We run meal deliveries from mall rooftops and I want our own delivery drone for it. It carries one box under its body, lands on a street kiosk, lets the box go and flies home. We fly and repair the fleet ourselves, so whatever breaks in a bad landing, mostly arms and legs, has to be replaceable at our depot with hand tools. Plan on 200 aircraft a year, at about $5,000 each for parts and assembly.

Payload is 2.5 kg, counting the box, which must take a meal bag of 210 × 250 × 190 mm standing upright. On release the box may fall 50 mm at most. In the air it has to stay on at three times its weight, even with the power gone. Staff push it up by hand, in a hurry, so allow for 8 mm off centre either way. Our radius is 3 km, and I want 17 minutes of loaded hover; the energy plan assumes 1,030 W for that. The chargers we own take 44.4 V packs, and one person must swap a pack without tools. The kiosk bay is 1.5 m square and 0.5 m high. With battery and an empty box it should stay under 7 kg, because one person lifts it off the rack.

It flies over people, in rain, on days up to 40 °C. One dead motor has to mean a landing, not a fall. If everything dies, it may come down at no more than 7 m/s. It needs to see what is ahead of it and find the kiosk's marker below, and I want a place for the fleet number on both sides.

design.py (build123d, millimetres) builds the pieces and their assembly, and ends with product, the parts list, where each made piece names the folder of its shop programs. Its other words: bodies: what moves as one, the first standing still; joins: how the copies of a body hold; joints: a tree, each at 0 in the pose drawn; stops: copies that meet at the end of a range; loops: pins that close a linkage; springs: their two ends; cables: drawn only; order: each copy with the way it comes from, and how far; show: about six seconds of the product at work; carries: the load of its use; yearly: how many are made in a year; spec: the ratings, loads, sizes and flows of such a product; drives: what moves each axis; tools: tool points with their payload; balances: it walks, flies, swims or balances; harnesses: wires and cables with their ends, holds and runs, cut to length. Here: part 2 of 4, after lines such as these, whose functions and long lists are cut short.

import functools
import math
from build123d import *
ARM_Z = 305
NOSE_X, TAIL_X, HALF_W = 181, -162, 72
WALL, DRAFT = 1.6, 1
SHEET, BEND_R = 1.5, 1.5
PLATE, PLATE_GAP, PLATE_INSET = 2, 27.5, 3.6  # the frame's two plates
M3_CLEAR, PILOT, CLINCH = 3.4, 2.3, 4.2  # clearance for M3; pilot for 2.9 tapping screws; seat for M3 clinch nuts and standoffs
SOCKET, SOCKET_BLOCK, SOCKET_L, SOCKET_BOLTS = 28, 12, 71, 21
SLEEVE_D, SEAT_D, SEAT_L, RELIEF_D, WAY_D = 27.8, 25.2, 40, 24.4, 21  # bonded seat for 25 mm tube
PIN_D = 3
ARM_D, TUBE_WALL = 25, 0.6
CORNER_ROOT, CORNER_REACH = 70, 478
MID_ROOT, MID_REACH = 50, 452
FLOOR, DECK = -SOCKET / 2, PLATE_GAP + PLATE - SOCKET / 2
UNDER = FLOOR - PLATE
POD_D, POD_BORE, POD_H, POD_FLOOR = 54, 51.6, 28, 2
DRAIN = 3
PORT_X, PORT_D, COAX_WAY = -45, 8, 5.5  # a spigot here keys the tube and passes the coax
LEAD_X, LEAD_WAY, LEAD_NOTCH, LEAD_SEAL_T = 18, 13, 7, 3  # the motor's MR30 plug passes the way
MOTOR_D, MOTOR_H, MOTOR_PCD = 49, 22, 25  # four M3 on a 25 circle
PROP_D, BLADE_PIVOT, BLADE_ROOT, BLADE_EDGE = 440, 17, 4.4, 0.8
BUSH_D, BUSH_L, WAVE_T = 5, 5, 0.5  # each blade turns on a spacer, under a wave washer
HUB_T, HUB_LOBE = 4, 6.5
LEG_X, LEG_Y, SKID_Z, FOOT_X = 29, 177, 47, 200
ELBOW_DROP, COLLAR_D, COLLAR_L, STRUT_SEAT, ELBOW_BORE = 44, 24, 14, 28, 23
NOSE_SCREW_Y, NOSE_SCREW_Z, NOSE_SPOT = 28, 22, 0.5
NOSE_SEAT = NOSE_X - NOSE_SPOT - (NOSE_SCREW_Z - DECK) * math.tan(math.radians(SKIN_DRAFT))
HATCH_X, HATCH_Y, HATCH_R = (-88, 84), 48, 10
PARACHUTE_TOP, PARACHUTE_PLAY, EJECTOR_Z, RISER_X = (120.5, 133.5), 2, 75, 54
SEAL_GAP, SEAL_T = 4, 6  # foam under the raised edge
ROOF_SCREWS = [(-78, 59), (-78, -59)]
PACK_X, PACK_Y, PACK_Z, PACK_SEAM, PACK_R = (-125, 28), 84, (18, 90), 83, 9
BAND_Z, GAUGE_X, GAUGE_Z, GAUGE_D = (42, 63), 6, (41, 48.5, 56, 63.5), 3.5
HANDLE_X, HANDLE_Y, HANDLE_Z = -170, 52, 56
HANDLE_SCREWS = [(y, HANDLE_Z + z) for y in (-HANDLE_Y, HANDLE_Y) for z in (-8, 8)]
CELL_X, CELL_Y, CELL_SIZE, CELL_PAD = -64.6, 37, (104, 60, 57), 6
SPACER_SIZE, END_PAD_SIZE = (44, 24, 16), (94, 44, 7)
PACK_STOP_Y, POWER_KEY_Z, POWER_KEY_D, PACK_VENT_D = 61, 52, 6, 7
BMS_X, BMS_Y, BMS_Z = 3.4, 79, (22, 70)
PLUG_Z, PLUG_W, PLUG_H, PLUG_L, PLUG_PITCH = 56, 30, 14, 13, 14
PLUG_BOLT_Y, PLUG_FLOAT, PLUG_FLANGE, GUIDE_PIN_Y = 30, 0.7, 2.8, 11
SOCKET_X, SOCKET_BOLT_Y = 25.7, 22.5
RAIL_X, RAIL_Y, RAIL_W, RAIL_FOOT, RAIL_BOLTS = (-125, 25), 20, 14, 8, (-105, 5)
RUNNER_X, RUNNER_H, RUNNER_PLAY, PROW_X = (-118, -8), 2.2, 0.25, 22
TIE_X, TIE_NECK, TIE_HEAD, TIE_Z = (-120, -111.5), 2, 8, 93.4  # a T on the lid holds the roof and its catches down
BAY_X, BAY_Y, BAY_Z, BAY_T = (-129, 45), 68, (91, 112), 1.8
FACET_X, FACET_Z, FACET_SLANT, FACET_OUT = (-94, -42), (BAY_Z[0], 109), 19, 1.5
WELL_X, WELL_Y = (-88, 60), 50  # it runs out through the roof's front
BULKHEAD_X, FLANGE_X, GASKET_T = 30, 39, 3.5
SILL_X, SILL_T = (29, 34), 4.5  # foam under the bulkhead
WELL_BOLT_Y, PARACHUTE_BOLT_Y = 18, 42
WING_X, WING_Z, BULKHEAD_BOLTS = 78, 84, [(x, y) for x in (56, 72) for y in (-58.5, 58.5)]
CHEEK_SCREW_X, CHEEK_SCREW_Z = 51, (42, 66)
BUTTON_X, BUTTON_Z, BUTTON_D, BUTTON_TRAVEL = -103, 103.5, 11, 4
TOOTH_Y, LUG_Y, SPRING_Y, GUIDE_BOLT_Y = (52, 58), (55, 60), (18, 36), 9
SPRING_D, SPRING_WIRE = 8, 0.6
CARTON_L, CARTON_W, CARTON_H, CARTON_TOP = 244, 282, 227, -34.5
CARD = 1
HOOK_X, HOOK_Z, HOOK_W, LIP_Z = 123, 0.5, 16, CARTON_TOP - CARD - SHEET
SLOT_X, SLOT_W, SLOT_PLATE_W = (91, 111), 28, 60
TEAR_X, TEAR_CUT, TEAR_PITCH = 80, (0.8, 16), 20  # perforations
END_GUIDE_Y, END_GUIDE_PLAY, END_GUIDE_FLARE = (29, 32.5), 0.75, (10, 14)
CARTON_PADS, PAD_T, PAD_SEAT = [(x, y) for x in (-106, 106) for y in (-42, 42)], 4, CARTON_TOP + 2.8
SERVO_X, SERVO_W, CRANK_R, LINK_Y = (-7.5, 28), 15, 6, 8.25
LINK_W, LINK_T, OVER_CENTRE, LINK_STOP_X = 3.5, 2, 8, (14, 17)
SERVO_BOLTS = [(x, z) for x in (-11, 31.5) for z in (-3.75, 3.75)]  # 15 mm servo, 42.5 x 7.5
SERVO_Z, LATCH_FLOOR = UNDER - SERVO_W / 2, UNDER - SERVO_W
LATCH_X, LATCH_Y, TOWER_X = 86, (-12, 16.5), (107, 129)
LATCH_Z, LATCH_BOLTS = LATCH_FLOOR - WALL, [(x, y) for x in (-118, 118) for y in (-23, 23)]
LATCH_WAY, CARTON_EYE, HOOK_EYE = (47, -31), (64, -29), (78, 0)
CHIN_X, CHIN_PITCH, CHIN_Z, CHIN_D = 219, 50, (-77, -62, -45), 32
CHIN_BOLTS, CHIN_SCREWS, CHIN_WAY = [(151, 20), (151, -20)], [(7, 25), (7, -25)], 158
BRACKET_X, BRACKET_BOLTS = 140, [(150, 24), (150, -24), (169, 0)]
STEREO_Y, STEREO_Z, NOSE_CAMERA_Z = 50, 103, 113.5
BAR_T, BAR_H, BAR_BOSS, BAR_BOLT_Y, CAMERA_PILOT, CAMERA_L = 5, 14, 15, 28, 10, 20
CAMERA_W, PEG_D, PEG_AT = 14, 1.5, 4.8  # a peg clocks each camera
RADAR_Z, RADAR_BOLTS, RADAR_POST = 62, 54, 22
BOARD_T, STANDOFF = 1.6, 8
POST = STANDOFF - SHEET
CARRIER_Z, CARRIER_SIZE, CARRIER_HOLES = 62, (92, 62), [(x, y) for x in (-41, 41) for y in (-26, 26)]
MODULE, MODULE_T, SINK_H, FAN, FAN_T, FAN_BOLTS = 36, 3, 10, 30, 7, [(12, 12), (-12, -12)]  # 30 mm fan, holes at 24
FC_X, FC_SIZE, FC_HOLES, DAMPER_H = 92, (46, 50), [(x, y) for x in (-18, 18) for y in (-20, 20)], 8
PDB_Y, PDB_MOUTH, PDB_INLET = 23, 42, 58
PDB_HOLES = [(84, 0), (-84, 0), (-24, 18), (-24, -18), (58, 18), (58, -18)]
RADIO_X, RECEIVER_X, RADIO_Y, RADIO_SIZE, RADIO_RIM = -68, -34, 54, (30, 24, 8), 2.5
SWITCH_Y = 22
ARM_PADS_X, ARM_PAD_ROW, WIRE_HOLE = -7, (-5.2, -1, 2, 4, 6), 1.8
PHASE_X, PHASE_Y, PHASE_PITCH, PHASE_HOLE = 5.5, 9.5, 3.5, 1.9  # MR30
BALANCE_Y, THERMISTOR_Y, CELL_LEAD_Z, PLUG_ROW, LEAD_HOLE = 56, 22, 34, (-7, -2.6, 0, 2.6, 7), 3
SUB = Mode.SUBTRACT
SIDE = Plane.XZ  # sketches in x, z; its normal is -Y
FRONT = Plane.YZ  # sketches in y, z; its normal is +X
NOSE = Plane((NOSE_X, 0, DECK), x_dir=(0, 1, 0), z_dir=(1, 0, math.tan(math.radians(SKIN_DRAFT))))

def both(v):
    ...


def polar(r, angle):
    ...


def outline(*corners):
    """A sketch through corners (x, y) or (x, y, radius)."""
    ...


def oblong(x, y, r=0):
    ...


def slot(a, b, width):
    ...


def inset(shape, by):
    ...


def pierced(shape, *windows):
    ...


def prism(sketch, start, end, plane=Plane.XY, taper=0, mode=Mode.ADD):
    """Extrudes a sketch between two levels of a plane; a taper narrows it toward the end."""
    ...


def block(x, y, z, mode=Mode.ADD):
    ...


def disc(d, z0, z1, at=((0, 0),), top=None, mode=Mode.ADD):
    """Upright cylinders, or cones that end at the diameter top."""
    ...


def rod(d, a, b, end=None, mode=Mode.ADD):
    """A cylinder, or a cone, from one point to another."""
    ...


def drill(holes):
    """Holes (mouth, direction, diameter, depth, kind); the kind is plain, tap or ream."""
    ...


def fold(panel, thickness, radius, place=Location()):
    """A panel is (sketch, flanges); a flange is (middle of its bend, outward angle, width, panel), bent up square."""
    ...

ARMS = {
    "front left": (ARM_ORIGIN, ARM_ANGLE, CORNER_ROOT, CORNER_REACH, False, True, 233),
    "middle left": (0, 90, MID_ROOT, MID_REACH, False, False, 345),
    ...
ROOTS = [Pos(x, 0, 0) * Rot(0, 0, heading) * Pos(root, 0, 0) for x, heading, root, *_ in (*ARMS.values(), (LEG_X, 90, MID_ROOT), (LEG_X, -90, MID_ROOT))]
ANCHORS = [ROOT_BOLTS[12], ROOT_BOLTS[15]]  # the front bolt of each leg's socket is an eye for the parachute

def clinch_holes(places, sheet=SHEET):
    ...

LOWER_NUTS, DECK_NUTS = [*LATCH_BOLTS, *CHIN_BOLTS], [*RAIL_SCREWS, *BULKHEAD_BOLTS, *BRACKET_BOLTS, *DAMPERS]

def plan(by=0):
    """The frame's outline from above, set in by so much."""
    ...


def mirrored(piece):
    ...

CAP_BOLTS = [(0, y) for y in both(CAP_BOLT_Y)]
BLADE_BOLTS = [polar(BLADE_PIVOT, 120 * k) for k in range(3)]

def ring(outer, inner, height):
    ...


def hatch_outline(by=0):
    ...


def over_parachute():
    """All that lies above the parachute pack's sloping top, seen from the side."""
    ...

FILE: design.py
def make_canopy_seal():
    with BuildPart() as part:
        prism(pierced(plan(0.3), plan(6.7)), 0, SEAL_T)
        block((116, 167), (0, HALF_W), (0, SEAL_T), Mode.INTERSECT)
    return part.part


# ---------------------------------------------------------------- battery bay

BEND_OUT = SHEET + BEND_R
CHEEK_IN = BAY_Y - SHEET


def tab(width, length):
    return outline((-width / 2, 0), (width / 2, 0), (width / 2, length, 2), (-width / 2, length, 2))


def bulkhead_wing(side):
    """A gusset that runs forward behind the cheek, with a foot turned inward on the deck."""
    half, run = (WING_Z - DECK - BEND_OUT) / 2, WING_X - BULKHEAD_X - BEND_OUT
    corners = [(half, 0), (half, run), (half - 8, run, 3), (12 - half, 24, 6), (-half, 8, 3), (-half, 0)]
    return outline(*[(side * down, *rest) for down, *rest in corners]), [((side * half, run / 2 + 1), 90 - 90 * side, run - 2, (tab(run - 2, 12), []))]


def bulkhead_panel():
    """Across the frame: its x is the aircraft's Y, its y the height, and the flanges point forward."""
    half, low, high, room = CHEEK_IN - BEND_OUT, DECK + BEND_OUT, BAY_Z[0] - BEND_OUT, PLUG_FLOAT + 0.1
    windows = [oblong(y, (26, 40), 5) for y in ((29, 53), both(21), (-53, -29))]
    plug = oblong(both(PLUG_W / 2 + room), (PLUG_Z - PLUG_H / 2 - room, PLUG_Z + PLUG_H / 2 + room))
    web = pierced(outline((-half, low), (half, low), (half, high, 3), (-half, high, 3)), plug, *windows)
    return web, [((0, high), 90, 96, (tab(96, 12), [])), *[((s * half, (low + WING_Z) / 2), 90 - 90 * s, WING_Z - low, bulkhead_wing(s)) for s in (1, -1)]]


WELL_BOLTS, PARACHUTE_BOLTS = ([(FLANGE_X, y) for y in both(half)] for half in (WELL_BOLT_Y, PARACHUTE_BOLT_Y))
BULKHEAD_HOLES = [*[((y, BAY_Z[0], FLANGE_X - BULKHEAD_X), (0, -1, 0), CLINCH, SHEET, "plain") for _, y in WELL_BOLTS + PARACHUTE_BOLTS],
                  *[((y, DECK, x - BULKHEAD_X), (0, 1, 0), M3_CLEAR, SHEET, "plain") for x, y in BULKHEAD_BOLTS + ANCHORS],
                  *[((s * CHEEK_IN, z, CHEEK_SCREW_X - BULKHEAD_X), (-s, 0, 0), CLINCH, SHEET, "plain") for s in (1, -1) for z in CHEEK_SCREW_Z],
                  *[((y, PLUG_Z, SHEET), (0, 0, -1), CLINCH, SHEET, "plain") for y in both(PLUG_BOLT_Y)]]


def make_bulkhead():
    with BuildPart() as part:
        fold(bulkhead_panel(), SHEET, BEND_R)
        drill(BULKHEAD_HOLES)
    return part.part


def make_bulkhead_seal():
    """Drawn free; the bulkhead's edge squeezes it by a third. It turns the bay's water aside, short of the deck's cable way."""
    with BuildPart() as part:
        prism(oblong(SILL_X, both(CHEEK_IN)), 0, SILL_T)
    return part.part


def make_bay_cheek():
    with BuildPart() as part:
        prism(outline((PACK_X[1] + 1, DECK + 0.2), (80, DECK + 0.2), (80, 52, 8), (47, BAY_Z[0] - 0.2, 3), (PACK_X[1] + 1, BAY_Z[0] - 0.2)), 0, SHEET)
        disc(M3_CLEAR, 0, SHEET, [(CHEEK_SCREW_X, z) for z in CHEEK_SCREW_Z], mode=SUB)
    return part.part


def drafted(x, y, r, z, edge=0):
    """A rounded box that narrows from z[0] to z[1], where its edge is rounded."""
    lean = abs(z[1] - z[0]) * math.tan(math.radians(DRAFT))
    sections = [Plane.XY.offset(level) * oblong((x[0] + by, x[1] - by), both(y - by), r - by) for level, by in zip(z, (0, lean))]
    with BuildPart() as part:
        loft(sections, ruled=True)
        if edge:
            fillet(part.edges().group_by(Axis.Z)[-1 if z[1] > z[0] else 0], edge)
    return part.part


def bay_room():
    """What the roof's skirts enclose; it is open forward, and notched aft for the battery's lugs and its T."""
    with BuildPart() as part:
        add(drafted((BAY_X[0] + BAY_T, BAY_X[1] + 12), BAY_Y - BAY_T, 4, (BAY_Z[0], BAY_Z[1] - BAY_T)))
        for s in (1, -1):
            block((BAY_X[0] - 2, BAY_X[0] + 5), (s * (LUG_Y[0] - 1.5), s * (LUG_Y[1] + 1.5)), (BAY_Z[0], BAY_Z[0] + 2.8))
        prism(oblong((BAY_X[0] - 2, BAY_X[0] + 5), both(TIE_HEAD / 2 + 3)), BAY_Z[0], TIE_Z + WALL + 1.5, taper=3)
    return part.part


BAY_HOLES = [((BUTTON_X, s * BAY_Y, BUTTON_Z), (0, -s, 0), BUTTON_D + 0.5, 3, "plain") for s in (1, -1)]
GUIDE_BOLTS = [(BUTTON_X, y) for y in both(GUIDE_BOLT_Y)]
BOSS_Z = 102


@functools.cache
def roof_facet():
    """The slanted facet on the roof's side: flush at its top, and standing out at its foot."""
    (rear, front), (low, high), skin = FACET_X, FACET_Z, BAY_Y - 0.5
    with BuildPart() as part:
        for z, corners in ((low, [(rear - 2, skin), (rear + FACET_SLANT, BAY_Y + FACET_OUT), (front + FACET_SLANT, BAY_Y + FACET_OUT), (front + FACET_SLANT + 3, skin)]),
                           (high, [(rear - 1, skin), (rear, skin + 0.1), (front, skin + 0.1), (front + 0.15, skin)])):
            add(Plane.XY.offset(z) * outline(*corners))
        loft(ruled=True)
    return part.part


def moulded_roof():
    low, top = BAY_Z
    with BuildPart() as part:
        add(drafted((BAY_X[0], BAY_X[1] + 10), BAY_Y, 6, BAY_Z, 2))
        add(bay_room(), mode=SUB)
        add(drafted((WELL_X[0] - BAY_T, WELL_X[1] + BAY_T), WELL_Y + BAY_T, 8, (top - 1, low), 2.5))
        add(drafted(WELL_X, WELL_Y, 6, (top, low + BAY_T), 1), mode=SUB)
        prism(outline((BAY_X[1] + 1, low), (70, low), (70, top), (BAY_X[1], top)), -80, 80, SIDE, mode=SUB)
        add([roof_facet(), mirrored(roof_facet())])
        disc(5.6, BOSS_Z, top - 1, ROOF_SCREWS + GUIDE_BOLTS, top=6)
        disc(PILOT, BOSS_Z, top, ROOF_SCREWS, mode=SUB)
        disc(PILOT, BOSS_Z, top - 1.4, GUIDE_BOLTS, mode=SUB)
        disc(M3_CLEAR, low, low + BAY_T, WELL_BOLTS + PARACHUTE_BOLTS, mode=SUB)
        disc(DRAIN, low, low + BAY_T, [(WELL_X[0] + 4, 0), (PACK_X[1] - 8, 0)], mode=SUB)
    return part.part


def make_bay_roof():
    with BuildPart() as part:
        add(moulded_roof())
        drill(BAY_HOLES)
    return part.part


GUIDE_TOP = BAY_Z[1] - BAY_T - BUTTON_Z


def make_button_guide():
    """A channel under the roof, about the buttons' axis. Behind it a flared slot takes the T on the battery's lid."""
    mouth, throat, lip, low = TIE_X[0] - BUTTON_X - 5, TIE_X[0] - BUTTON_X, TIE_Z - 0.4 - BUTTON_Z, BAY_Z[0] - BUTTON_Z
    neck, head = TIE_NECK / 2 + 0.8, TIE_HEAD / 2 + 1.5
    with BuildPart() as part:
        block((mouth, -8), both(head + 2.5), (low, BOSS_Z - BUTTON_Z))
        prism(outline((mouth, lip - 1.4), (throat, lip), (-8, lip), (-8, lip + 4), (mouth, lip + 4)), -head, head, SIDE, mode=SUB)
        prism(outline((mouth, -neck - 2), (throat, -neck), (-8, -neck), (-8, neck), (throat, neck), (mouth, neck + 2)), low, lip, mode=SUB)
        block(both(8), both(65), (-8.5, GUIDE_TOP))
        for s in (1, -1):
            block(both(6.25), (s * (SPRING_Y[1] - 6), s * 66), (-6.5, GUIDE_TOP), SUB)
            block(both(4.3), (s * SPRING_Y[0], s * 40), (-4.3, GUIDE_TOP), SUB)
            block(both(4.3), (s * (TOOTH_Y[0] - BUTTON_TRAVEL), s * TOOTH_Y[1]), (-9, 0), SUB)
        block(both(6.25), both(15), (BOSS_Z - BUTTON_Z, GUIDE_TOP), SUB)
        block(both(6.25), both(15), (-9, BOSS_Z - BUTTON_Z - 2), SUB)
        disc(3.2, -9, 0, [(0, y) for y in both(GUIDE_BOLT_Y)], mode=SUB)
    return part.part


def make_battery_button():
    with BuildPart() as part:
        rod(BUTTON_D, (0, 60, 0), (0, BAY_Y + 2.5, 0))
        fillet(part.edges().sort_by(Axis.Y)[-1], 1)
        block(both(6), (SPRING_Y[1], 62), both(6.25))
        block(both(4), TOOTH_Y, (PACK_Z[1] + 0.4 - BUTTON_Z, 0))
        block(both(4), (SPRING_Y[1] + 2, 58), (-4, 7), SUB)
    return part.part


def make_button_spring():
    return ring(SPRING_D, SPRING_D - 2 * SPRING_WIRE, SPRING_Y[1] - SPRING_Y[0])


RAIL_H = PACK_Z[0] - DECK
RAIL_SECTION = [(-RAIL_FOOT / 2, 0), (RAIL_FOOT / 2, 0), (RAIL_W / 2, 2), (RAIL_W / 2, RAIL_H), (-RAIL_W / 2, RAIL_H), (-RAIL_W / 2, 2)]


def make_battery_rail():
    """A dovetail: the battery slides on its top, and is held down by a runner under its edge."""
    bolts = [(x, 0) for x in RAIL_BOLTS]
    with BuildPart() as part:
        prism(outline(*RAIL_SECTION), *RAIL_X, FRONT)
        disc(M3_CLEAR, 0, RAIL_H, bolts, mode=SUB)
        disc(M3_CLEAR, RAIL_H - 1.8, RAIL_H, bolts, top=7, mode=SUB)
    return part.part


SIGNAL_PINS = {-3: 7, 0: 7, 3: 2}  # by height, how far each goes in: the presence pin makes last and breaks first
SOCKET_FACE = SOCKET_X - BULKHEAD_X


def make_battery_plug():
    """From the bulkhead's rear face forward. It floats on two shoulder screws, and its pointed guide pins meet the socket first."""
    guides = [(y, 0) for y in both(GUIDE_PIN_Y)]
    with BuildPart() as part:
        prism(oblong(both(PLUG_W / 2), both(PLUG_H / 2), 1), 0, PLUG_L)
        prism(oblong(both(PLUG_W / 2 - 1.5), both(PLUG_H / 2 - 1.5), 1), SOCKET_FACE + 0.5, 0)
        prism(oblong(both(PLUG_BOLT_Y + 6), both(PLUG_H / 2), 3), SHEET, SHEET + PLUG_FLANGE)
        disc(5 + 2 * PLUG_FLOAT, 0, 5, [(y, 0) for y in both(PLUG_BOLT_Y)], mode=SUB)
        for y in both(PLUG_PITCH / 2):
            blade = oblong((y - 0.75, y + 0.75), both(4))
            prism(blade, SOCKET_FACE - 8, 0)
            prism(blade, SOCKET_FACE - 8, SOCKET_FACE - 9, taper=25)
        for z, depth in SIGNAL_PINS.items():
            disc(1.4, SOCKET_FACE - depth + 0.5, 0, [(0, z)])
            disc(0.6, SOCKET_FACE - depth, SOCKET_FACE - depth + 0.5, [(0, z)], top=1.4)
        disc(3, SOCKET_FACE - 10, 0, guides)
        disc(0.6, SOCKET_FACE - 14, SOCKET_FACE - 10, guides, top=3)
    return part.part


def make_socket_gasket():
    """Drawn free; between bulkhead and pack it is squeezed by 30%. It is narrow, so that it loads the catches with only 4 N."""
    with BuildPart() as part:
        prism(pierced(oblong(both(18.2), both(10.2), 3), oblong(both(16), both(8), 0.8)), 0, GASKET_T)
    return part.part


def make_parachute():
    """0.5 litre of packed canopy, with ejector and trigger under its front end. It lies wholly inside the hatch's opening."""
    floor, side = BAY_Z[0] + BAY_T, HATCH_Y - PARACHUTE_PLAY
    with BuildPart() as part:
        prism(hatch_outline(PARACHUTE_PLAY), floor, PARACHUTE_TOP[1])
        prism(over_parachute(), -HALF_W, HALF_W, SIDE, mode=SUB)
        prism(oblong((BAY_X[1] + 4, HATCH_X[1] - PARACHUTE_PLAY), both(36), 6), EJECTOR_Z, floor)
        for x, y in PARACHUTE_BOLTS:
            prism(slot((x, y), (x, 2 * y), 8), floor + SHEET, PARACHUTE_TOP[1], mode=SUB)
        disc(M3_CLEAR, floor, floor + SHEET, PARACHUTE_BOLTS, mode=SUB)
        disc(8, floor, floor + 2.5, WELL_BOLTS, mode=SUB)
        disc(8, floor, PARACHUTE_TOP[1], [(RISER_X, y) for y in both(side)], mode=SUB)
    return part.part


EYE_Z = 7


def make_anchor_eye():
    with BuildPart() as part:
        disc(3, -7.5, 0)
        disc(7, 0, 2.5)
        with Locations((0, 0, EYE_Z)):
            Torus(4.3, 1.3, rotation=(90, 0, 0))
    return part.part


# ---------------------------------------------------------------- battery

PACK_FLOOR = PACK_Z[0] + WALL
PACK_GATE = (sum(PACK_X) / 2, 0)
RUNNER_Y = RAIL_Y - RAIL_W / 2 - RUNNER_PLAY


def pack_lean(z):
    return (PACK_SEAM - z) * math.tan(math.radians(DRAFT))


def pack_half(end, wall=0):
    """The case from its seam to its floor or top, or the room inside a wall."""
    return drafted((PACK_X[0] + wall, PACK_X[1] - wall), PACK_Y - wall, PACK_R - wall, (PACK_SEAM, end - math.copysign(wall, end - PACK_SEAM)), 4 - wall)


def socket_window():
    return oblong(both(PLUG_W / 2 + 0.05), (PLUG_Z - PLUG_H / 2 - 0.05, PLUG_Z + PLUG_H / 2 + 0.05), 1)


TUB_HOLES = [*[((GAUGE_X, -PACK_Y, z), (0, 1, 0), GAUGE_D, 2.6, "plain") for z in GAUGE_Z],
             *[((PACK_X[0], y, z), (1, 0, 0), 3.2, 2.6, "plain") for y, z in HANDLE_SCREWS],
             # The vents lie on the axes of the handle's screws, and let a straight driver through
             *[((PACK_X[1], y, z), (-1, 0, 0), PACK_VENT_D, 4, "plain") for y, z in HANDLE_SCREWS],
             *[((PACK_X[1], y, PLUG_Z), (-1, 0, 0), M3_CLEAR, 2.6, "plain") for y in both(SOCKET_BOLT_Y)],
             ((GAUGE_X, PACK_Y, POWER_KEY_Z), (0, -1, 0), POWER_KEY_D, 4, "plain")]


CELL_FACE, CELL_MIDDLE = CELL_X + CELL_SIZE[0] / 2, PACK_FLOOR + CELL_PAD + CELL_SIZE[2] / 2


def cell_fins():
    """They stand 0.5 ahead of the cell blocks' hard terminal plates; the pouches touch only foam."""
    return [oblong((CELL_FACE + 0.5, CELL_FACE + 8.5), (y - 0.7, y + 0.7)) for y in (*both(18), *both(56))]


def moulded_tub():
    low, keel, nose = PACK_Z[0], PACK_Z[0] - RUNNER_H, RUNNER_X[1]
    runner = [(-WALL, low), (0, low), (0, low - 0.6), (2, keel + 0.25), (2, keel), (-WALL, keel)]
    with BuildPart() as part:
        add(pack_half(low))
        add(pack_half(low, WALL), mode=SUB)
        for fin in cell_fins():
            prism(fin, PACK_FLOOR, PACK_FLOOR + 16, taper=DRAFT)
        for s in (1, -1):
            prism(outline(*[(s * (RUNNER_Y + y), z) for y, z in runner]), *RUNNER_X, FRONT)
            prism(outline((nose, s * (RUNNER_Y - 0.2)), (nose, s * (RUNNER_Y + 3)), (nose - 9, s * (RUNNER_Y + 3))), keel, low, mode=SUB)
            # The runners meet in a prow that finds the gap between the rails
            prism(outline((nose, s * (RUNNER_Y - 0.2)), (PROW_X, s * 0.6), (PROW_X, 0), (PROW_X - 3, 0), (nose, s * (RUNNER_Y - WALL))), keel, low)
            # Ribs that stop the pack on the bulkhead before its socket meets the plug
            rib = [Plane.XY.offset(z) * oblong((PACK_X[1] - 1, x), (s * PACK_STOP_Y - w, s * PACK_STOP_Y + w)) for z, x, w in ((PACK_SEAM, BULKHEAD_X, 0.9), (PACK_SEAM - 12, BULKHEAD_X - 0.12, 0.7))]
            loft(rib, ruled=True)
            face = [s * (PACK_Y - pack_lean(z) - 0.5) for z in BAND_Z]
            band = outline((face[0], BAND_Z[0]), (face[0] + s, BAND_Z[0] - 3), (face[1] + s, BAND_Z[1] + 3), (face[1], BAND_Z[1]))
            prism(band, *PACK_X, FRONT, mode=SUB)
            # Forks that hold the management board
            fork = oblong((BMS_X - 4, BMS_X + BOARD_T + 4), (s * 60 - 0.8, s * 60 + 0.8))
            prism(fork, PACK_FLOOR, BMS_Z[0] + 3, taper=DRAFT)
        block((BMS_X - 0.1, BMS_X + BOARD_T + 0.1), both(70), BMS_Z, SUB)
        disc(5, keel, low, [PACK_GATE])
        prism(socket_window(), PACK_X[1] - 5, PACK_X[1], FRONT, mode=SUB)
    return part.part


def make_battery_tub():
    with BuildPart() as part:
        add(moulded_tub())
        drill(TUB_HOLES)
    return part.part


def make_battery_lid():
    top, catch = PACK_Z[1], BUTTON_X + 4.3
    with BuildPart() as part:
        add(pack_half(top))
        prism(inset(oblong(PACK_X, both(PACK_Y), PACK_R), WALL + 0.15), PACK_SEAM - 2, PACK_SEAM)
        by = WALL + 1.4
        add(drafted((PACK_X[0] + by, PACK_X[1] - by), PACK_Y - by, PACK_R - by, (PACK_SEAM - 2, top - WALL), 1.5), mode=SUB)
        for s in (1, -1):
            near, far = (s * y for y in LUG_Y)
            prism(outline((catch, near), (catch + 3, near), (catch + 14, far - s * 0.8), (catch + 14, far), (catch, far)), top, top + 2.8)
        prism(oblong(TIE_X, both(TIE_NECK / 2)), top, TIE_Z)
        block(TIE_X, both(TIE_HEAD / 2), (TIE_Z, TIE_Z + WALL))
    return part.part


def make_battery_handle():
    root, outer, inner = PACK_X[0] + 1, HANDLE_Y + 5, HANDLE_Y - 5
    with BuildPart() as part:
        prism(outline((root, outer), (HANDLE_X, outer, 10), (HANDLE_X, -outer, 10), (root, -outer), (root, -inner),
                      (HANDLE_X + 9, -inner, 5), (HANDLE_X + 9, inner, 5), (root, inner)), HANDLE_Z - 6, HANDLE_Z + 6)
        rims = part.edges().group_by(Axis.Z)
        fillet([e for e in rims[0] + rims[-1] if e.center().X < root - 1], 2)
        prism(slot((HANDLE_X + 4.5, -inner), (HANDLE_X + 4.5, inner), 4), HANDLE_Z - 6, HANDLE_Z + 3.5, mode=SUB)
        foot = Pos(root, HANDLE_Z) * outline((0, -12), (0, 12), (-12, 12, 3), (-22, 3), (-22, -3), (-12, -12, 3))
        for s in (1, -1):
            prism(foot, s * inner, s * outer, SIDE)
        add(pack_half(PACK_Z[0]), mode=SUB)
        for y, z in HANDLE_SCREWS:
            rod(PILOT, (root, y, z), (root - 11, y, z), mode=SUB)
    return part.part


def make_cell_block():
    """Six pouch cells in a stack."""
    length, width, height = CELL_SIZE
    with BuildPart() as part:
        for k in range(6):
            prism(oblong(both(width / 2), (k * height / 6, (k + 1) * height / 6), 2), -length / 2, length / 2 - 3, FRONT)
        block((length / 2 - 3, length / 2), both(width / 2 - 2), (1, height - 1))
    return part.part


CELL_PAD_CORNERS = [(45 * s, 62 * t, 5) for s, t in ((1, 1), (-1, 1), (-1, -1), (1, -1))]


def make_cell_pad():
    with BuildPart() as part:
        prism(outline(*CELL_PAD_CORNERS), 0, CELL_PAD)
    return part.part


def pad_corners(size):
    return [(s * size[0] / 2, t * size[1] / 2, 3) for s, t in ((1, 1), (-1, 1), (-1, -1), (1, -1))]


def foam_pad(size):
    with BuildPart() as part:
        prism(outline(*pad_corners(size)), 0, size[2])
    return part.part


def make_cell_spacer():
    return foam_pad(SPACER_SIZE)


def make_cell_end_pad():
    return foam_pad(END_PAD_SIZE)


SOCKET_NUTS = [(y, 0) for y in both(SOCKET_BOLT_Y)]


def make_battery_socket():
    """In the plug's frame. It is soldered on the battery board and screwed to the case; its contacts lie deep in flared slots."""
    face, guides, pins = SOCKET_FACE, [(y, 0) for y in both(GUIDE_PIN_Y)], [(0, z) for z in SIGNAL_PINS]
    with BuildPart() as part:
        prism(oblong(both(PLUG_W / 2), both(PLUG_H / 2), 1), BMS_X + BOARD_T - BULKHEAD_X, face)
        prism(oblong(both(SOCKET_BOLT_Y + 4), both(PLUG_H / 2 + 2), 4), face - 2, face)
        disc(7, face - 5, face, SOCKET_NUTS)
        disc(3, face - 5, face, SOCKET_NUTS, mode=SUB)
        for y in both(PLUG_PITCH / 2):
            block((y - 0.8, y + 0.8), both(4.5), (face - 10, face), SUB)
            prism(oblong((y - 1.3, y + 1.3), both(5)), face, face - 1, taper=30, mode=SUB)
        for d, depth, places in ((1.5, 10, pins), (3.1, 15, guides)):
            disc(d, face - depth, face, places, mode=SUB)
            disc(d, face - 1, face, places, top=d + 1, mode=SUB)
    return part.part


def make_vent_patch():
    with BuildPart() as part:
        prism(slot((0, -8), (0, 8), 13), 0, 0.3)
    return part.part


def make_power_key():
    with BuildPart() as part:
        disc(POWER_KEY_D + 3, 0, 1, top=POWER_KEY_D + 1)
        disc(POWER_KEY_D - 0.1, -2, 0)
        disc(3, -4, -2)
    return part.part


def make_light_pipe():
    with BuildPart() as part:
        disc(GAUGE_D - 0.1, -3.5, 0)
        disc(4.2, 0, 0.6, top=3.4)
    return part.part


# ---------------------------------------------------------------- cargo latch and carton

CRANK_PIN = polar(CRANK_R, -OVER_CENTRE)
LINK_L, LINK_TILT = math.hypot(HOOK_X - CRANK_PIN[0], CRANK_PIN[1]), math.atan2(-CRANK_PIN[1], HOOK_X - CRANK_PIN[0])
GUIDE_FACE, GUIDE_KNEE = CARTON_L / 2 + END_GUIDE_PLAY, CARTON_TOP - 3
GUIDE_TIP = (GUIDE_FACE + END_GUIDE_FLARE[0], GUIDE_KNEE - END_GUIDE_FLARE[1])
END_GUIDE = [(TOWER_X[0], UNDER), (TOWER_X[0], UNDER - 2.5), (117, PAD_SEAT + 1), (GUIDE_FACE, PAD_SEAT + 1), (GUIDE_FACE, GUIDE_KNEE, 5), (*GUIDE_TIP, 0.8),
             (GUIDE_TIP[0] + 2.5, GUIDE_TIP[1] + 1.5, 0.8), (GUIDE_FACE + 7, GUIDE_KNEE + 2, 5), (GUIDE_FACE + 7, UNDER)]


def make_latch_base():
    """A tub for servo and sensors; at each end two cheeks rise through the lower plate and carry a hook, and two flared fingers guide the carton."""
    (near, far), cheek = LATCH_Y, HOOK_W / 2 + 0.3
    with BuildPart() as part:
        tub = outline((-LATCH_X, near), (-18, near), (-18, -39, 3), (73, -39, 3), (73, near), (LATCH_X, near), (LATCH_X, far), (-LATCH_X, far))
        prism(tub, LATCH_Z, UNDER)
        for x, y in LATCH_BOLTS:
            s, t = math.copysign(1, x), math.copysign(1, y)
            block((s * TOWER_X[0], s * (TOWER_X[1] - 3)), (0, t * END_GUIDE_Y[1]), (UNDER - 2.5, UNDER))
            prism(outline(*[(s * u, *rest) for u, *rest in END_GUIDE]), *[-t * v for v in END_GUIDE_Y], SIDE)
            rod(7, *[(s * HOOK_X, t * v, SERVO_Z) for v in END_GUIDE_Y], mode=SUB)
        for x, y in CARTON_PADS:
            prism(slot((x, y), (x, 0), 2), PAD_SEAT, UNDER)
            prism(Pos(x, y) * oblong(both(8), both(9), 4), PAD_SEAT, PAD_SEAT + WALL)
        prism(inset(tub, WALL), LATCH_FLOOR, UNDER, mode=SUB)
        for s in (1, -1):
            tower = [(LATCH_X, UNDER), (LATCH_X, LATCH_Z), (113, LATCH_Z, 3), (117, UNDER - 3, 3), (TOWER_X[1], UNDER, 3), (TOWER_X[1], HOOK_Z + 5, 5),
                     (117, HOOK_Z + 5, 4), (TOWER_X[0], FLOOR), (TOWER_X[0], UNDER)]
            prism(outline(*[(s * x, *rest) for x, *rest in tower]), -far, -near, SIDE)
            block((s * LATCH_X, s * 130), both(cheek), (LATCH_Z, 10), SUB)
            block((s * LATCH_X, s * 130), (0, LINK_Y + 5), (LATCH_Z, HOOK_Z - 6), SUB)
            block((s * (LATCH_X - 2), s * LATCH_X), (LINK_Y - 1.5, LINK_Y + LINK_T + 1.5), (SERVO_Z - 4.5, UNDER), SUB)
            rod(PIN_D + 0.2, (s * HOOK_X, near, HOOK_Z), (s * HOOK_X, far, HOOK_Z), mode=SUB)
        for x in ((-17, SERVO_X[0] - 0.3), (SERVO_X[1] + 0.3, 36)):
            block(x, (-18, -8), (LATCH_FLOOR, UNDER))
        for x, z in SERVO_BOLTS:
            rod(PILOT, (x, -8, SERVO_Z + z), (x, -18, SERVO_Z + z), mode=SUB)
        for x in ((-15, 10), (27.5, 35.5)):
            prism(oblong(x, (SERVO_Z - 6.3, SERVO_Z + 6.3), 3), -far, 2 - far, SIDE, mode=SUB)
        prism(oblong((-30, 9), (2.5, LINK_Y + 5), 2), LATCH_Z, LATCH_FLOOR, mode=SUB)
        block(LINK_STOP_X, (LINK_Y - 1, far), (LATCH_FLOOR, SERVO_Z - LINK_W / 2 - (HOOK_X - LINK_STOP_X[0]) * math.tan(LINK_TILT)))
        disc(5, LATCH_Z, LATCH_FLOOR, [CARTON_EYE], mode=SUB)
        rod(5, (LATCH_X - 2, 0, LATCH_FLOOR + 4), (LATCH_X, 0, LATCH_FLOOR + 4), mode=SUB)
        disc(M3_CLEAR, UNDER - 3, UNDER, LATCH_BOLTS, mode=SUB)
    return part.part


HOOK_LEVER = (0, SERVO_Z - HOOK_Z)
HOOK_HOLLOW_D, HOOK_HOLLOWS = 5, [(0, -7), (0, -15)]


def hook_outline():
    """About its pivot. It reaches through the lid and points outward; its seat is square to the pivot, so the load cannot open it.
    The ramp from its point lifts a carton that is offered 3 mm low."""
    edge, lip = SLOT_X[1] - HOOK_X, LIP_Z - HOOK_Z
    throat, brow = ((edge + run, lip - run * edge / lip) for run in (-2.2, 2.5))
    back, tip = edge - 6.5, edge + 7.8
    return outline((-4.5, 4.5, 4), (-4.5, -22, 6), (back, -29, 4), (back, lip - 5.3, 4), (tip, lip - 5.3), (tip, lip - 4.9), brow, (*throat, 2.6),
                   (throat[0], lip + 5.5, 2.6), (4.5, -28, 4), (4.5, 4.5, 4))


def make_cargo_hook():
    with BuildPart() as part:
        prism(hook_outline(), -HOOK_W / 2, HOOK_W / 2)
        disc(PIN_D, -HOOK_W / 2, HOOK_W / 2, mode=SUB)
        disc(2.5, -HOOK_W / 2, HOOK_W / 2, [HOOK_LEVER], mode=SUB)
        disc(HOOK_HOLLOW_D, -HOOK_W / 2, HOOK_W / 2, HOOK_HOLLOWS, mode=SUB)
    return part.part


LINK_EYES = [(-LINK_L, 0), (0, 0)]


def make_hook_link():
    """With the hooks shut it lies past dead centre, where a load on the hooks presses the front one on its stop."""
    with BuildPart() as part:
        prism(slot(*LINK_EYES, LINK_W), 0, LINK_T)
        disc(7, 0, LINK_T, LINK_EYES)
        disc(3.2, 0, LINK_T, LINK_EYES, mode=SUB)
    return part.part

def make_servo_case():
    """About its output axis, which points along +Y."""
    with BuildPart() as part:
        prism(oblong(SERVO_X, both(SERVO_W / 2), 1.5), -1.5, 31, SIDE)
        prism(oblong((SERVO_X[0] - 7, SERVO_X[1] + 7), both(SERVO_W / 2 - 0.5), 1.5), 5.5, 8, SIDE)
        rod(11, (0, 1.5, 0), (0, 3, 0))
        rod(6, (0, -6, 0), (0, 3, 0), mode=SUB)
        for x, z in SERVO_BOLTS:
            rod(M3_CLEAR, (x, -9, z), (x, -5, z), mode=SUB)
    return part.part


def make_servo_horn():
    with BuildPart() as part:
        rod(5.9, (0, -6, 0), (0, 4, 0))
        rod(18, (0, 3.3, 0), (0, HOOK_W / 2, 0))
        for x in both(CRANK_R):
            rod(2.5, (x, 3.3, 0), (x, HOOK_W / 2, 0), mode=SUB)
    return part.part


def make_photo_switch():
    with BuildPart() as part:
        prism(oblong(both(6), both(4), 1), 0, 8)
    return part.part


def make_carton_pad():
    with BuildPart() as part:
        prism(oblong(both(7), both(8), 3), 0, PAD_T)
    return part.part


def hook_slot(end=1):
    return oblong([end * x for x in SLOT_X], both(SLOT_W / 2), 1.5)


def carton_panel():
    turn = 2 * CARD
    x, y, high = CARTON_L / 2 - turn, CARTON_W / 2 - turn, CARTON_H - CARD - turn
    inner, flap = x - CARD - 0.1, high - 3
    glue_flap = (outline((-flap / 2, 0), (flap / 2, 0), (flap / 2 - 6, 18), (6 - flap / 2, 18)), [])
    side = (oblong(both(inner), (0, high - CARD)), [((s * inner, high - CARD - flap / 2), 90 - 90 * s, flap, glue_flap) for s in (1, -1)])
    end = (oblong(both(y), (0, high)), [])
    return oblong(both(x), both(y)), [*[((0, s * y), 90 * s, 2 * inner, side) for s in (1, -1)], *[((s * x, 0), 90 - 90 * s, 2 * y, end) for s in (1, -1)]]


def make_carton():
    # Its four flaps are glued to its end walls; a piece's own seams are not listed as joins
    with BuildPart() as part:
        fold(carton_panel(), CARD, CARD)
    return part.part


def carton_lid_panel():
    """Its ends are stuck to the slot plates. A pull on either tab's free tip tears the middle out between two rows of cuts."""
    y = CARTON_W / 2 - CARD + 0.05
    seal_tab = (outline((-34, 0), (34, 0), (22, 54, 8), (-22, 54, 8)), [])
    cuts = [Pos(x, k * TEAR_PITCH) * oblong(*[both(size / 2) for size in TEAR_CUT]) for x in both(TEAR_X) for k in range(-6, 7)]
    return pierced(oblong(both(CARTON_L / 2), both(y), 2), hook_slot(1), hook_slot(-1), *cuts), [((0, s * y), 90 * s, 68, seal_tab) for s in (1, -1)]


def make_carton_lid():
    with BuildPart() as part:
        fold(carton_lid_panel(), CARD, CARD)
    return part.part


def slot_plate_panel():
    """An angle under the lid, which leads a hook's load into the carton's end wall."""
    inner, bend, half = SLOT_X[0] - 5, CARTON_L / 2 - CARD - BEND_OUT, SLOT_PLATE_W / 2
    return pierced(outline((inner, -half, 3), (bend, -half), (bend, half), (inner, half, 3)), hook_slot()), [((bend, 0), 0, SLOT_PLATE_W, (tab(SLOT_PLATE_W, 15), []))]


def make_slot_plate():
    with BuildPart() as part:
        fold(slot_plate_panel(), SHEET, BEND_R)
    return part.part


# ---------------------------------------------------------------- nose and chin

CHIN_EYES = [(0, -CHIN_PITCH), (0, CHIN_PITCH), (0, 0)]


def chin_outline(by=0):
    with BuildSketch() as sketch:
        Rectangle(CHIN_D - 4 - 2 * by, 2 * CHIN_PITCH)
        with Locations(*CHIN_EYES[:2]):
            Circle(CHIN_D / 2 - by)
    return sketch.sketch


def make_chin_housing():
    tip, floor, top = CHIN_Z
    with BuildPart() as part:
        prism(chin_outline(), floor, top)
        for d, eyes in ((CHIN_D - 1, CHIN_EYES[:2]), (CHIN_D - 5, CHIN_EYES[2:])):
            disc(d - 7, tip, floor, eyes, top=d)
            disc(d - 10, tip + WALL, floor + WALL, eyes, top=d - 3.5, mode=SUB)
        fillet(part.edges().group_by(Axis.Z)[0], 1.5)
        prism(chin_outline(WALL), floor + WALL, top, mode=SUB)
        for _, y in CHIN_EYES:  # each barrel drains aft
            rod(DRAIN, (0, y, tip + DRAIN), (-CHIN_D / 2, y, tip + DRAIN), mode=SUB)
        disc(14.5, tip + 1, tip + 8, CHIN_EYES)
        disc(12.2, tip + WALL, tip + 8, CHIN_EYES, mode=SUB)
        disc(13, tip, tip + WALL, CHIN_EYES, top=9.5, mode=SUB)
        for _, y in CHIN_EYES[:2]:
            for s in (1, -1):
                block((s * (CAMERA_W / 2 + 0.1), s * (CAMERA_W / 2 + 1.3)), (y - 12.2, y + 12.2), (floor - 2, floor + 3))
        disc(6, floor + 1, top, CHIN_SCREWS)
        disc(PILOT, top - 10, top, CHIN_SCREWS, mode=SUB)
    return part.part


def make_chin_bracket():
    """The housing's lid, two stays, a hollow neck for the leads and a pad under the frame."""
    lid = CHIN_Z[2]
    with BuildPart() as part:
        prism(Pos(CHIN_X, 0) * chin_outline(), lid, lid + 2)
        prism(oblong((145, 170), both(26), 5), UNDER - 5.5, UNDER)
        for s in (1, -1):
            for x, y, z, length, width in ((CHIN_X - 3, CHIN_PITCH, lid + 1.5, 22, 15), (190, 36, lid + 9, 22, 11), (164, 19, UNDER - 5, 11, 10)):
                with BuildSketch(Plane((x, s * y, z))):
                    RectangleRounded(length, width, 3)
            loft(ruled=True)
        neck = [(CHIN_WAY - 7.5, UNDER), (CHIN_WAY - 7.5, -32, 10), (CHIN_X - 16, lid), (CHIN_X + 5, lid), (CHIN_X, lid + 10, 8), (CHIN_WAY + 9, -21), (CHIN_WAY + 9, UNDER)]
        way = [(CHIN_WAY - 6, UNDER), (CHIN_WAY - 6, -30.8, 8.5), (CHIN_X - 12, lid + 0.6), (CHIN_X - 12, lid), (CHIN_X + 3, lid), (CHIN_X - 1, lid + 8.6, 6), (CHIN_WAY + 6, -21.8, 2), (CHIN_WAY + 6, UNDER)]
        prism(outline(*neck), -9.5, 9.5, SIDE)
        prism(outline(*way), -8, 8, SIDE, mode=SUB)
        disc(M3_CLEAR, UNDER - 6, UNDER, CHIN_BOLTS, mode=SUB)
        disc(3.2, lid, lid + 2, [(CHIN_X + x, y) for x, y in CHIN_SCREWS], mode=SUB)
    return part.part


NOSE_LIP = NOSE_SEAT + NOSE_SPOT - WALL - 0.05 - BRACKET_X


def nose_bracket_panel():
    """Upright behind the radar; its foot runs forward and turns up for the canopy's screws."""
    low, top = DECK + BEND_OUT, STEREO_Z + 6
    half = [(47, low, 3), (47, 42, 3), (35, 48, 3), (35, 76, 3), (47, 82, 3), (47, 94, 3), (BAR_BOLT_Y + 6, 94, 2), (BAR_BOLT_Y + 6, top, 3), (BAR_BOLT_Y - 6, top, 3), (BAR_BOLT_Y - 6, 95, 2)]
    web = pierced(outline(*half, *[(-x, y, r) for x, y, r in reversed(half)]), oblong(both(26), (43, 81), 6))
    run = NOSE_LIP - 2 * BEND_OUT
    foot = pierced(oblong(both(33), (0, run)), oblong(both(17), (5, 20), 4))
    return web, [((0, low), -90, 66, (foot, [((0, run), 90, 66, (tab(66, 8.5), []))]))]


RADAR_POSTS = [(0, RADAR_Z + z) for z in both(RADAR_BOLTS / 2)]
BAR_BOLTS = [(y, STEREO_Z) for y in both(BAR_BOLT_Y)]
NOSE_NUT_HOLES = [*clinch_holes(BAR_BOLTS), *[((y, NOSE_SCREW_Z, NOSE_LIP), (0, 0, -1), CLINCH, SHEET, "plain") for y in both(NOSE_SCREW_Y)]]
NOSE_BRACKET_HOLES = [*NOSE_NUT_HOLES, *clinch_holes(RADAR_POSTS + [(y, CARRIER_Z + z) for y, z in CARRIER_HOLES]),
                      *[((y, DECK, x - BRACKET_X), (0, 1, 0), M3_CLEAR, SHEET, "plain") for x, y in BRACKET_BOLTS]]


def make_nose_bracket():
    with BuildPart() as part:
        fold(nose_bracket_panel(), SHEET, BEND_R)
        drill(NOSE_BRACKET_HOLES)
    return part.part


BAR_END, BAR_NECK = STEREO_Y + 7, 8
BAR_EYES = [(-STEREO_Y, 0), (STEREO_Y, 0), (0, NOSE_CAMERA_Z - STEREO_Z)]
BAR_PEGS = [(x + PEG_AT, y - PEG_AT) for x, y in BAR_EYES]


def bar_outline():
    h, top = BAR_H / 2, BAR_EYES[2][1] + BAR_H / 2
    half = [(BAR_END, -h, 2), (BAR_END, h, 5), (BAR_NECK, h, 4.5), (BAR_NECK, top, 2)]
    return outline(*half, *[(-x, y, r) for x, y, r in reversed(half)])


def make_camera_bar():
    with BuildPart() as part:
        prism(bar_outline(), 0, BAR_BOSS)
        for s in (1, -1):
            block((s * BAR_NECK, s * BAR_END), both(20), (BAR_T, BAR_BOSS), SUB)
        disc(CAMERA_PILOT, 0, BAR_BOSS, BAR_EYES, mode=SUB)
        disc(PEG_D, 0, BAR_T, BAR_PEGS[:2], mode=SUB)
        disc(PEG_D, BAR_BOSS - 3, BAR_BOSS, BAR_PEGS[2:], mode=SUB)
        disc(M3_CLEAR, 0, BAR_T, [(y, 0) for y in both(BAR_BOLT_Y)], mode=SUB)
    return part.part


def make_camera_grommet():
    return ring(CAMERA_PILOT + 0.5, 4.5, 3)


def make_camera():
    """From its seat toward the lens."""
    with BuildPart() as part:
        prism(oblong(both(CAMERA_W / 2), both(CAMERA_W / 2), 2), 0, 8)
        disc(PEG_D - 0.04, -1.5, 0, [(PEG_AT, -PEG_AT)])
        disc(CAMERA_PILOT - 0.06, -2, 0)
        disc(12, 8, CAMERA_L)
        disc(5, CAMERA_L - 1, CAMERA_L, top=9, mode=SUB)
    return part.part


def make_rangefinder():
    with BuildPart() as part:
        prism(oblong(both(6.5), both(6.5), 2), 3, 9)
        disc(12, 9, CAMERA_L)
        disc(3.5, CAMERA_L - 1, CAMERA_L, [(0, y) for y in both(2.4)], mode=SUB)
    return part.part


def make_radar():
    with BuildPart() as part:
        prism(oblong(both(20), both(22), 3), 0, 12)
        prism(slot((0, -RADAR_BOLTS / 2), (0, RADAR_BOLTS / 2), 9), 0, 2)
        disc(M3_CLEAR, 0, 2, [(0, z) for z in both(RADAR_BOLTS / 2)], mode=SUB)
    return part.part


# ---------------------------------------------------------------- boards and modules

def board(shape, holes):
    """Holes are listed by diameter."""
    with BuildPart() as part:
        prism(shape, 0, BOARD_T)
        for d, places in holes.items():
            disc(d, 0, BOARD_T, places, mode=SUB)
    return part.part


def make_motor_controller():
    """The motor's leads come up through its notch. Its rim lies on the pod's two ledges, which take its heat."""
    with BuildSketch() as sketch:
        Circle(POD_BORE / 2 - 1)
        add(slot((LEAD_X, 0), (POD_D, 0), LEAD_NOTCH), mode=SUB)
    phases = [(PHASE_X + x, PHASE_Y) for x in (0, *both(PHASE_PITCH))]
    return board(sketch.sketch, {2.7: CAP_BOLTS, WIRE_HOLE: [(ARM_PADS_X, y) for y in ARM_PAD_ROW[:2]], PHASE_HOLE: phases})


PDB_CORNER = [tuple((ROOTS[0] * Pos(PDB_MOUTH - CORNER_ROOT, y, 0)).position)[:2] for y in both(10)]
ARM_MOUTHS = [root * Pos((PDB_Y if arm[3] == MID_REACH else PDB_MOUTH) - arm[2], 0, 0) for root, arm in zip(ROOTS, ARMS.values())]


def make_distribution_board():
    pegs = [tuple((mouth * Pos(-6.6, y, 0)).position)[:2] for mouth in ARM_MOUTHS for y in both(4.2)]  # Mini-Fit 5569
    poles = [(PDB_INLET, y) for y in both(3.6)]  # XT60
    quarter = [*PDB_CORNER, (68, PDB_Y, 3)]
    half = quarter + [(-c[0], *c[1:]) for c in reversed(quarter)]
    return board(outline(*half, *[(c[0], -c[1], *c[2:]) for c in reversed(half)]), {3.2: PDB_HOLES, 3: pegs, 4.5: poles})


def make_flight_controller():
    return board(oblong(both(FC_SIZE[0] / 2), both(FC_SIZE[1] / 2), 3), {3.2: FC_HOLES})


def make_carrier_board():
    return board(oblong(both(CARRIER_SIZE[0] / 2), both(CARRIER_SIZE[1] / 2), 3), {3.2: CARRIER_HOLES})


def make_battery_board():
    middle = sum(BMS_Z) / 2
    leads = [(y + dy, z - middle) for y, z in ((-CELL_Y, CELL_LEAD_Z), (CELL_Y, CELL_LEAD_Z), (0, PLUG_Z)) for dy in both(PLUG_PITCH / 2)]
    return board(oblong(both(BMS_Y), both(BMS_Z[1] - middle), 2), {LEAD_HOLE: leads})


def make_compute_module():
    with BuildPart() as part:
        prism(oblong(both(MODULE / 2), both(MODULE / 2), 1), 0, MODULE_T)
    return part.part


def sink_section():
    """Corners of the extrusion: two thick fins take the fan's screws."""
    fins = [(-18, -17), (-14.5, -9.5), *[(x - 0.5, x + 0.5) for x in (-6, -2, 2, 6)], (9.5, 14.5), (17, 18)]
    comb = [corner for a, b in fins for corner in ((a, 2), (a, SINK_H), (b, SINK_H), (b, 2))]
    return [(MODULE / 2, 0), (-MODULE / 2, 0), *comb[1:-1]]


SINK_HOLES = [((x, y, SINK_H), (0, 0, -1), 2.5, 7, "tap") for x, y in FAN_BOLTS]


def make_heat_sink():
    with BuildPart() as part:
        prism(outline(*sink_section()), -MODULE / 2, MODULE / 2, FRONT)
        drill(SINK_HOLES)
    return part.part


def make_fan():
    with BuildPart() as part:
        prism(oblong(both(FAN / 2), both(FAN / 2), 3), 0, FAN_T)
        disc(FAN - 2, 0, FAN_T, mode=SUB)
        disc(13, 0, FAN_T - 1)
        with Locations((0, 0, FAN_T / 2)), PolarLocations(10, 7):
            Box(8.4, 5, 0.6, rotation=(40, 0, 0))
        disc(2.8, 0, FAN_T, FAN_BOLTS, mode=SUB)
    return part.part


def make_radio_module():
    length, width, height = RADIO_SIZE
    with BuildPart() as part:
        prism(oblong(both(length / 2), both(width / 2), 2), 0, height)
    return part.part


def make_arming_switch():
    with BuildPart() as part:
        disc(8, -10, 0)
        disc(6.5, -16, -10)
        disc(12, 0, 1.5, top=11)
        disc(6, 1.5, 3)
    return part.part


def make_switch_nut():
    with BuildPart() as part:
        hexagon(13, 0, 4)
        disc(8, 0, 4, mode=SUB)
    return part.part


# ---------------------------------------------------------------- fasteners

def hexagon(flats, z0, z1, mode=Mode.ADD):
    prism(outline(*[polar(flats / math.sqrt(3), 60 * k) for k in range(6)]), z0, z1, mode=mode)


HEADS = {"ISO4762 M3": (5.5, 3, 5.5, 2.5), "ISO7380 M4": (7.6, 2.2, 4.2, 2.5), "ISO7380 M3": (5.7, 1.65, 3.2, 2), "ISO7380 M2.5": (4.7, 1.4, 2.6, 1.5), "TAPPING 2.9": (5.5, 2.4, 4, 2)}  # across, high, crown, key


@functools.cache
def make_screw(name):
    kind, length = name.split("x")
    d = float(kind.split()[1].lstrip("M"))
    with BuildPart() as part:
        disc(d, -float(length), 0)
        if kind in HEADS:
            across, high, crown, key = HEADS[kind]
            disc(across, 0, high / 3)
            disc(across, high / 3, high, top=crown if crown < across else None)
        else:
            high, key = 0, 2
            disc(d, -1.86, 0, top=6.72)
        hexagon(key, high - 1, high, SUB)
    return part.part


def make_shoulder_screw():
    with BuildPart() as part:
        disc(2.5, -4, 0)
        disc(2.95, 0, 2.5)
        disc(5, 2.5, 4.5)
        hexagon(2, 3.3, 4.5, SUB)
    return part.part


def make_plug_screw():
    with BuildPart() as part:
        disc(3, -3, 0)
        disc(5, 0, 3)
        disc(9, 3, 4.5)
        hexagon(2.5, 2.5, 4.5, SUB)
    return part.part


def make_dowel(d, length):
    with BuildPart() as part:
        disc(d, 0, length)
        chamfer(part.edges().filter_by(GeomType.CIRCLE), d / 10)
    return part.part


def make_clinch_nut():
    with BuildPart() as part:
        disc(6.3, 0, 1.6)
        disc(CLINCH + 0.02, -1.4, 0)
        disc(3, -1.4, 1.6, mode=SUB)
    return part.part


def make_pin(length, plain=0.3):
    """Grooved between its plain ends; the ridges stand to 3.2, and are drawn as driven."""
    with BuildPart() as part:
        disc(PIN_D, 0, length)
        chamfer(part.edges().filter_by(GeomType.CIRCLE), 0.3)
        disc(PIN_D + 0.04, plain, length - plain)
    return part.part


def make_standoff(length):
    """Self-clinching: its head sinks flush into the sheet, which flows into the groove under it; head and groove are not drawn."""
    return ring(CLINCH, 3, length)


def make_damper():
    with BuildPart() as part:
        disc(7, 0, DAMPER_H)
        disc(3, -4, 0)
        disc(3, DAMPER_H - 5, DAMPER_H, mode=SUB)
    return part.part


# ---------------------------------------------------------------- places

BODY = Pos(0, 0, ARM_Z)
FLIP = Rot(180, 0, 0)
UP, DOWN, AHEAD, AFT, LEFT, RIGHT = (0, 0, 1), (0, 0, -1), (1, 0, 0), (-1, 0, 0), (0, 1, 0), (0, -1, 0)


def facing(x, y, z, way=UP):
    """A place on the airframe whose +Z points the given way."""
    return BODY * Plane((x, y, z), z_dir=way).location


def across(x, y=0, z=0):
    return BODY * Pos(x, y, z) * FRONT.location


def along(x, y, z):
    return BODY * Pos(x, y, z) * SIDE.location


SOCKETS = [BODY * root for root in ROOTS]
TUBES = [socket * Pos(SOCKET_L - SEAT_L, 0, 0) * Rot(180 * arm[4], 0, 0) for socket, arm in zip(SOCKETS, ARMS.values())]
PODS = [socket * Pos(arm[3] - arm[2], 0, 0) * Rot(180 * arm[4], 0, 0) for socket, arm in zip(SOCKETS, ARMS.values())]
MOTORS = [pod * Pos(0, 0, -POD_H / 2) * FLIP for pod in PODS]
BELLS = [Pos(motor.position) * Rot(0, 0, arm[6]) * Rot(180 * (not arm[4]), 0, 0) for motor, arm in zip(MOTORS, ARMS.values())]
BLADES = [[Pos((bell * Pos(0, 0, MOTOR_H + HUB_T + BLADE_ROOT / 2)).position) * Rot(0, 0, arm[6] + 120 * k) * Pos(BLADE_PIVOT, 0, 0) for k in range(3)]
          for bell, arm in zip(BELLS, ARMS.values())]
CLAMPS = [bell * Pos(0, 0, MOTOR_H + HUB_T + BUSH_L) for bell in BELLS]
PIVOTS = [bell * Pos(x, y, MOTOR_H + HUB_T) for bell in BELLS for x, y in BLADE_BOLTS]
PORTS = [pod * Pos(PORT_X, 0, 0) for pod in PODS]
FRONTS, MIDDLES, REARS, CORNERS = (0, 5), (1, 4), (2, 3), (0, 2, 3, 5)
ELBOWS = [socket * Pos(LEG_Y - MID_ROOT, 0, 0) * Rot(90, 0, 0) for socket in SOCKETS[6:]]
TEES = [Pos(LEG_X, y, SKID_Z) for y in (LEG_Y, -LEG_Y)]
FEET = [tee * Rot(0, 0, turn) * Pos(-FOOT_X, 0, 0) for tee in TEES for turn in (0, 180)]
BUTTONS = [BODY * Pos(BUTTON_X, 0, BUTTON_Z) * Rot(0, 0, turn) for turn in (0, 180)]
HOOKS = [BODY * Rot(0, 0, turn) * Pos(HOOK_X, 0, HOOK_Z) * SIDE.location for turn in (0, 180)]
SERVO = BODY * Pos(0, 0, SERVO_Z)
HORN = SERVO * Rot(0, OVER_CENTRE, 0)
LINKS = [along(0, LINK_Y + LINK_T, SERVO_Z) * Rot(0, 0, turn) * Pos(HOOK_X, 0) * Rot(0, 0, math.degrees(LINK_TILT)) for turn in (0, 180)]
LINK_PINS = [place * Pos(s * x, HOOK_W / 2, 0) * Rot(-90, 0, 0) for place, x in ((HORN, CRANK_R), (SERVO, HOOK_X)) for s in (1, -1)]
LID = BODY * Pos(0, 0, CARTON_TOP) * FLIP
NOSE_FACE = BODY * NOSE.location
BAR = across(BRACKET_X + SHEET, 0, STEREO_Z)
CAMERAS = [*[BAR * Pos(x, y, BAR_BOSS if y else BAR_T) for x, y in BAR_EYES], *[facing(CHIN_X, y, CHIN_Z[0] + WALL + CAMERA_L, DOWN) for _, y in CHIN_EYES]]
CARRIER = across(BRACKET_X - POST, 0, CARRIER_Z) * Rot(0, 180, 0)
PDB = BODY * Pos(0, 0, UNDER + STANDOFF)
FC = BODY * Pos(FC_X, 0, DECK + DAMPER_H)
BMS = across(BMS_X, 0, sum(BMS_Z) / 2)
CELLS = [BODY * Pos(CELL_X, y, PACK_FLOOR + CELL_PAD) for y in both(CELL_Y)]
CELL_SIDE = CELL_Y + CELL_SIZE[1] / 2
SPACERS = [*[across(CELL_FACE, y, PLUG_Z) for y in both(CELL_Y)],
           *[along(CELL_X + x, y, CELL_MIDDLE) * Rot(0, 0, 90) for y in (SPACER_SIZE[2] / 2, CELL_SIDE + SPACER_SIZE[2], -CELL_SIDE) for x in both(CELL_SIZE[0] / 4)]]
NUT_BARS = [socket * Pos(0, 0, -bore / 2) for socket, bore in zip(SOCKETS, [ARM_D - 2 * TUBE_WALL] * 6 + [ELBOW_BORE] * 2)]
SWITCH = facing(TAIL_X, SWITCH_Y, 0, AFT)


def nut_seats(place, holes):
    """Clinch nuts sit at the far ends of their holes."""
    return [place * Plane(Vector(at) + Vector(way) * depth, z_dir=way).location for at, way, d, depth, _ in holes if d == CLINCH]


NUTS = [(holder, seat) for holder, seats in {
    "Lower plate-1": [facing(x, y, FLOOR) for x, y in LOWER_NUTS], "Deck plate-1": [facing(x, y, DECK - PLATE, DOWN) for x, y in DECK_NUTS],
    "Bulkhead-1": nut_seats(across(BULKHEAD_X), BULKHEAD_HOLES), "Nose bracket-1": nut_seats(across(BRACKET_X), NOSE_NUT_HOLES)}.items() for seat in seats]
